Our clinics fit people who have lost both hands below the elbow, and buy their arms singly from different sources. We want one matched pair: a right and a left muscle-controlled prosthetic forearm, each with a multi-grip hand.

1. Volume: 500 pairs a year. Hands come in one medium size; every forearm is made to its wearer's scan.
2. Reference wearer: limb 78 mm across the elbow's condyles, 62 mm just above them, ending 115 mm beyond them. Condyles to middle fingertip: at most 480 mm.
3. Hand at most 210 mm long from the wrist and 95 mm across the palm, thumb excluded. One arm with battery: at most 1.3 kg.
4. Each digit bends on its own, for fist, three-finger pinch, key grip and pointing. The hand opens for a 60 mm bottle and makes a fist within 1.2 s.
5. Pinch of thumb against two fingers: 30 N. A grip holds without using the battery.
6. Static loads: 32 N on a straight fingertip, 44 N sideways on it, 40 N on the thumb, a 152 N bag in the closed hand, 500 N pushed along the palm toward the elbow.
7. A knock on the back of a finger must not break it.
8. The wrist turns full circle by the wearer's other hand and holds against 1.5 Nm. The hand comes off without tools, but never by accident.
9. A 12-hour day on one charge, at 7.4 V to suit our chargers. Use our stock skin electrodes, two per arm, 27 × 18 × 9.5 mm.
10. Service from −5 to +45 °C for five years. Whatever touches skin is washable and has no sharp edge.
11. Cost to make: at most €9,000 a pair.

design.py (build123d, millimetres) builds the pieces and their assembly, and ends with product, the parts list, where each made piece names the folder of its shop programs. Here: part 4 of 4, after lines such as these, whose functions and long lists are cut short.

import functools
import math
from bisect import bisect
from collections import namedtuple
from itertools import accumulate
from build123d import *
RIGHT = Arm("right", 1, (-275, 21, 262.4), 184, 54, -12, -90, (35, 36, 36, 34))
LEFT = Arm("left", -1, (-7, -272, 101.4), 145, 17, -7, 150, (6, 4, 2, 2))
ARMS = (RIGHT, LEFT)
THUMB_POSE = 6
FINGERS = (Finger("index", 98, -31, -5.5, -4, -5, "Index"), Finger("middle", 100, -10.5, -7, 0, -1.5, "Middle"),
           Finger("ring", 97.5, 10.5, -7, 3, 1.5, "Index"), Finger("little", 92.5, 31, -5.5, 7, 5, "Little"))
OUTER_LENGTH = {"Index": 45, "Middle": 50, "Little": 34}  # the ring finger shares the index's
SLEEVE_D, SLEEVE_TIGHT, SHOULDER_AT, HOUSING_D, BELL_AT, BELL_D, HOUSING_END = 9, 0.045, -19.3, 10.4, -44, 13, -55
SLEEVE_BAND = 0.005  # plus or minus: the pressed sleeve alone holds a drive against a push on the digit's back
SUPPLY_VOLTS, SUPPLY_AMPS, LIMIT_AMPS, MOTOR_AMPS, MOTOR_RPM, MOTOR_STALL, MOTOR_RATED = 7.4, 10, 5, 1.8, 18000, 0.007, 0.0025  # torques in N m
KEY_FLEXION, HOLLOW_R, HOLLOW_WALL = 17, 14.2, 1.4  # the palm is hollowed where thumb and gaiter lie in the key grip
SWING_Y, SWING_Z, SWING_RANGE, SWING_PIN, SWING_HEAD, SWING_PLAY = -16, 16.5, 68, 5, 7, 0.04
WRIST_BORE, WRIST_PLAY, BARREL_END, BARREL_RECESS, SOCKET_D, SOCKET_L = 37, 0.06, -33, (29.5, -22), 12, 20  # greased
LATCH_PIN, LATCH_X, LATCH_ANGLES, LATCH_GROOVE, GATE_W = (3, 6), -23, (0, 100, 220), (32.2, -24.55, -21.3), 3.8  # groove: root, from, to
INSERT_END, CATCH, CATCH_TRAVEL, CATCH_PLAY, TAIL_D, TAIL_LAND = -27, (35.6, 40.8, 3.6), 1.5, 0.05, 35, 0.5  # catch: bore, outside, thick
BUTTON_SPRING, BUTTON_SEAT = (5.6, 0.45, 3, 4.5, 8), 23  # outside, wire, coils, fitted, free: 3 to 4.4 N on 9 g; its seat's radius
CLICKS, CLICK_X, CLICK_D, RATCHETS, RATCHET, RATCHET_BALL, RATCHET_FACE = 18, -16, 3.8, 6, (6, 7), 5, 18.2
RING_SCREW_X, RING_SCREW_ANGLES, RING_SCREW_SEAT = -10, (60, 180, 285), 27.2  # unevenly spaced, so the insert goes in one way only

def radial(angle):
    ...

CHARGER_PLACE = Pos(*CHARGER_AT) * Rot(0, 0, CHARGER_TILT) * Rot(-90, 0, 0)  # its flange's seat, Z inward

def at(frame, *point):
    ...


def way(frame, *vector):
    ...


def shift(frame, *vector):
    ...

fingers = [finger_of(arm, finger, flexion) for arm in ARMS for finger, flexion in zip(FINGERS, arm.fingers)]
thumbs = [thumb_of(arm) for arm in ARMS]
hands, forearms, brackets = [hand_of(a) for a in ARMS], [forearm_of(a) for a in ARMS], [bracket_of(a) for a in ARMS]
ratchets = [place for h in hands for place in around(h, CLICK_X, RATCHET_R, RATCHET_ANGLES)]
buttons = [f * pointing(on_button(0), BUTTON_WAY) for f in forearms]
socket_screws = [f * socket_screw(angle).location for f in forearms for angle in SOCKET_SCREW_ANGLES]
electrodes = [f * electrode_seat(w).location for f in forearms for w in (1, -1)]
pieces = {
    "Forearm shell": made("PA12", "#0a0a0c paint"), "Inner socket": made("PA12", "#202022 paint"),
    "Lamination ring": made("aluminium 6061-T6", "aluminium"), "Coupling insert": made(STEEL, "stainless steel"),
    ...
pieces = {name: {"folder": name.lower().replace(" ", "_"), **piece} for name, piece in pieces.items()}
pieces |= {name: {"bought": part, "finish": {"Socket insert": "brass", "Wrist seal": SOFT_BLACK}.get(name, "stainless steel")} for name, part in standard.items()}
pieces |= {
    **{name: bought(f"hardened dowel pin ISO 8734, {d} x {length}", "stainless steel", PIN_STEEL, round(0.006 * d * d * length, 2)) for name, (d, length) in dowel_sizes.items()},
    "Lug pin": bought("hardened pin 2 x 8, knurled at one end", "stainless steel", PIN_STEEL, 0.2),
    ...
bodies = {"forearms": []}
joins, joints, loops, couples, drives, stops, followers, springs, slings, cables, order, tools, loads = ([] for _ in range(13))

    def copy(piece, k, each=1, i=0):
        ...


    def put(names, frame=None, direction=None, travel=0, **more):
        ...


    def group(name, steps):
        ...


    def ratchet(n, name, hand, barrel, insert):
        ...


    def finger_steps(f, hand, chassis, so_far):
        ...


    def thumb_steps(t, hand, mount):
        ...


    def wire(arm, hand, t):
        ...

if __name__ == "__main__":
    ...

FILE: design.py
    for k, (arm, h, f) in enumerate(zip(ARMS, hands, forearms)):
        hand, t = f"{arm.name} hand", thumbs[k]
        chassis, palm_cover, back_cover, gaiter, mount = (f"{arm.name.title()} {p}-1" for p in ("chassis", "palm cover", "back cover", "gaiter", "thumb mount"))
        shell, socket, ring, insert, plug, charger, barrel, battery, coax, plate, cuff, board, switch, vibrator, seal, grommet, cell_pad = (copy(p, k) for p in (
            "Forearm shell", "Inner socket", "Lamination ring", "Coupling insert", "Coaxial plug", "Charging socket", "Wrist barrel", "Battery", "Coaxial socket", "Wrist plate",
            "Cuff", "Control board", "Program switch", "Vibrator", "Wrist seal", "Lead grommet", "Cell pad"))
        several = lambda piece, each: [copy(piece, k, each, i) for i in range(each)]
        pickups, inserts, latch_pins, balls = several("Electrode", 2), several("Socket insert", 4), several("Latch pin", 3), several("Ratchet ball", RATCHETS)
        wrist_screws, barrel_screws, cover_screws, back_screws = several("Wrist screw", 6), several("Barrel screw", 3), several("Cover screw", 6), several("Back screw", 2)
        plugs = [*several("Motor plug", 5), copy("Wrist plug", k), copy("Sensor plug", k), copy("Switch plug", k)]
        bodies[hand] = [chassis, palm_cover, back_cover, barrel, coax, plate, cuff, board, switch, vibrator, seal, grommet, *barrel_screws, *wrist_screws, *cover_screws, *back_screws, *plugs, *several("Board screw", 4)]
        catch, button, button_spring, cap = (copy(p, k) for p in ("Catch ring", "Release button", "Button spring", "Button cap"))
        lock, b, release = f"{arm.name} wrist catch", buttons[k], -arm.wrist
        bodies[lock] = [catch, button]
        joints.append({"name": lock, "type": "slide", "on": "forearms", "moves": lock, "at": at(b, 0, 0, BUTTON_SEAT), "axis": way(b, 0, 0, -1), "range": [0, CATCH_TRAVEL]})
        stops.extend([{"joint": lock, "at": 0, "between": [catch, ring]}, {"joint": lock, "at": CATCH_TRAVEL, "between": [button, ring]}])
        springs.append({"copy": button_spring, "from": ["forearms", at(b, 0, 0, BUTTON_SEAT)], "to": [lock, at(b, 0, 0, BUTTON_SEAT + BUTTON_SPRING[3])]})
        joints.append({"name": f"{arm.name} wrist", "type": "turn-slide", "on": "forearms", "moves": hand, "at": at(h, CLICK_X, 0, 0), "axis": way(h, 1, 0, 0),
                       "range": {"turn": [-180, 180], "slide": [0, -BARREL_END]}, "after": {f"{arm.name} wrist.turn": release, lock: CATCH_TRAVEL}, "comes_out": True, "holds_by": [balls[0], insert]})
        joins.extend([[ring, shell, "glue"], [cap, shell, "glue"], [charger, shell, "glue"], [coax, barrel, "glue"], [switch, back_cover, "glue"], [gaiter, copy("Thumb shell", k), "press"], [gaiter, palm_cover, "glue"], [vibrator, board, "glue"],
                      [grommet, chassis, "glue"], [cell_pad, socket, "glue"], [back_cover, chassis, "press"], *([e, socket, "glue"] for e in pickups), *([i, socket, "press"] for i in inserts),
                      *([p, insert, "press"] for p in latch_pins), *([p, board, "solder"] for p in plugs)])
        slings.append([gaiter, hand, f"{t.label} first"])
        fitting, so_far = [], chassis
        for d in (d for d in fingers if d.arm is arm):
            fitting.append(group(f"{d.label} fitted", finger_steps(d, hand, chassis, so_far)))
            so_far = f"@{d.label} fitted"
        screwed = list(zip(socket_screws[4 * k:], inserts, several("Socket screw", 4)))
        order += [group(f"{arm.name} arm", [
            group(hand, [
                *fitting, put(so_far), put(grommet, in_place="threaded"),
                put(palm_cover, h, (0, 0, 1), 30), put(cover_screws[:4], h, (0, 0, -1), 16),
                group(f"{arm.name} wrist", [
                    put(plate), put(cuff, h, (1, 0, 0), 12), put(cover_screws[4:], h, (-1, 0, 0), 10),
                    thumb_steps(t, hand, mount), put(f"@{t.label} on its mount", h, (1, 0, 0), 15), put(wrist_screws[4:], h, (-1, 0, 0), 12)]),
                put(f"@{arm.name} wrist", h, (-1, 0, 0), 130), put(wrist_screws[:4], h, (-1, 0, 0), 12),
                group(f"{arm.name} barrel", [put(barrel), put(seal, h, (-1, 0, 0), 32), put(coax, h, (-1, 0, 0), 27),
                                             *(ratchet(k * RATCHETS + i, f"{arm.name} wrist ball {i + 1}", hand, barrel, insert) for i in range(RATCHETS))]),
                put(f"@{arm.name} barrel", h, (-1, 0, 0), 5), put(barrel_screws, h, (-1, 0, 0), 35),
                group(f"{arm.name} board", [put(board), put([*plugs, vibrator], h, (0, 0, -1), 8)]), put(f"@{arm.name} board", h, (0, 0, -1), 22), put(several("Board screw", 4), h, (0, 0, -1), 14),
                group(f"{arm.name} back", [put(back_cover), put(switch, h, (0, 0, -1), 8)]), put(f"@{arm.name} back", h, (0, 0, -1), 25),
                put(back_screws[0], h, (0, 1, 0), 8), put(back_screws[1], h, (0, -1, 0), 8), put(gaiter, in_place="threaded")]),
            put(f"@{hand}"),
            group(f"{arm.name} forearm", [
                put(shell), group(f"{arm.name} ring", [put(ring), put(plug, f, (1, 0, 0), 45)]), put(f"@{arm.name} ring", f, (1, 0, 0), 45),
                put(catch, f, (1, 0, 0), 32), put(button_spring, b, (0, 0, 1), 8), put(button, b, (0, 0, 1), 12), put(cap, b, (0, 0, 1), 3),
                group(f"{arm.name} insert", [put(insert), *(put(pin, f, tuple(radial(angle)), 8) for pin, angle in zip(latch_pins, LATCH_ANGLES))]),
                put(f"@{arm.name} insert", f, (1, 0, 0), 30), *(put(screw, f, tuple(radial(angle)), 10) for screw, angle in zip(several("Ring screw", 3), RING_SCREW_ANGLES)),
                put(battery, f, (-1, 0, 0), 190), put([charger, *several("Supply plug", 2)], f * CHARGER_PLACE, (0, 0, -1), 22),
                group(f"{arm.name} socket", [put(socket), put(cell_pad, f, (1, 0, 0), 8), *(put(nut, seat, (0, 0, 1), 8) for seat, nut, _ in screwed),
                                             *(put([pickups[i], copy("Electrode plug", k, 2, i)], electrodes[2 * k + i], (0, 0, 1), 16) for i in (0, 1))]),
                put(f"@{arm.name} socket", f, (-1, 0, 0), 120), *(put(screw, seat, (0, 0, 1), 10) for seat, _, screw in screwed)]),
            put(f"@{arm.name} forearm", f, (-1, 0, 0), 2 - BARREL_END, turn={"at": at(f, 0, 0, 0), "axis": way(f, 1, 0, 0), "angle": -release},
                aside={ball: shift(place, 0, 0, -0.9) for ball, place in zip(balls, ratchets[k * RATCHETS:])} | dict.fromkeys(bodies[lock], shift(b, 0, 0, -CATCH_TRAVEL)))]),
            put(f"@{arm.name} arm", f, (-1, 0, 0), 300) if k else put(f"@{arm.name} arm")]
        bodies[f"{t.label} first"].append(gaiter)
        wire(arm, hand, t)
        middle = next(d for d in fingers if d.arm is arm and d.name == "middle")
        tools.append({"on": copy("Middle pad", k), "at": at(middle.outer, OUTER_LENGTH["Middle"] - 8, 0, 10), "payload_kg": 0.5})  # lifted by one finger: an estimate
        loads += [{"on": copy("Middle pad", k), "newtons": 32, "way": way(middle.outer, 0, 0, -1)}, {"on": copy("Middle pad", k), "newtons": 44, "way": way(middle.outer, 0, 1, 0)},
                  {"on": copy("Thumb pad", k), "newtons": 40, "way": way(t.outer, 0, 0, -1)}, {"on": chassis, "newtons": 500, "way": way(h, -1, 0, 0)},
                  {"on": copy("First segment", fingers.index(middle)), "newtons": 152 / len(FINGERS), "way": way(middle.first, 0, 0, -1)}]

    def grip(arm, thumb, *flexions):
        """Joint values for a grip, from the angles of the thumb and the knuckles."""
        return {f"{arm.name} thumb": thumb - THUMB_POSE, **{f"{arm.name} {finger.name}": angle - drawn for finger, angle, drawn in zip(FINGERS, flexions, arm.fingers)}}

    OPEN, TRIPOD, KEY, POINT = (1, 3, 3, 3, 3), (6, 36, 36, 50, 50), (KEY_FLEXION - 1, 56, 66, 70, 74), (6, 4, 76, 76, 78)
    sideways = {f"{arm.name} thumb swing": SWING_RANGE - 3 for arm in ARMS}
    pressed_sleeve = {"at": [SHOULDER_AT + 3, 0, (SLEEVE_D + SLEEVE_TIGHT) / 2], "size": [-SLEEVE_BAND, SLEEVE_BAND]}
    product = {
        "name": "Pair of myoelectric below-elbow prostheses with five-motor hands",
        "yearly": 500,  # pairs: about a thousand hands, each on a forearm made to its wearer
        "pieces": pieces, "bodies": bodies, "joins": joins, "joints": joints, "loops": loops, "couples": couples, "stops": stops, "followers": followers,
        "springs": springs, "slings": slings, "drives": drives, "tools": tools, "cables": cables, "order": order,
        "tolerances": dict.fromkeys(("Drive housing", "Thumb housing"), {"features": [pressed_sleeve]}),
        "stands": False, "mounted": [copy("Inner socket", k) for k in range(len(ARMS))],  # each is worn on a stump
        "show": [
            {"move": {**grip(RIGHT, *OPEN), **grip(LEFT, *OPEN), **dict.fromkeys(sideways, 2)}, "seconds": 0.8},
            {"move": {**grip(RIGHT, *TRIPOD), **grip(LEFT, *TRIPOD)}, "seconds": 1},
            {"move": {**grip(RIGHT, *OPEN), **grip(LEFT, *OPEN)}, "seconds": 0.9},
            {"move": {**sideways, "right wrist.turn": 40, "left wrist.turn": -80}, "seconds": 1.2},
            {"move": {**grip(RIGHT, *KEY), **grip(LEFT, *POINT)}, "seconds": 1.1},
            {"move": {**grip(RIGHT, *OPEN), **grip(LEFT, *OPEN)}, "seconds": 1}],
        "spec": {"grams": len(ARMS) * (616 + 400), "volts": SUPPLY_VOLTS, "run_hours": 12, "loads": loads},
    }
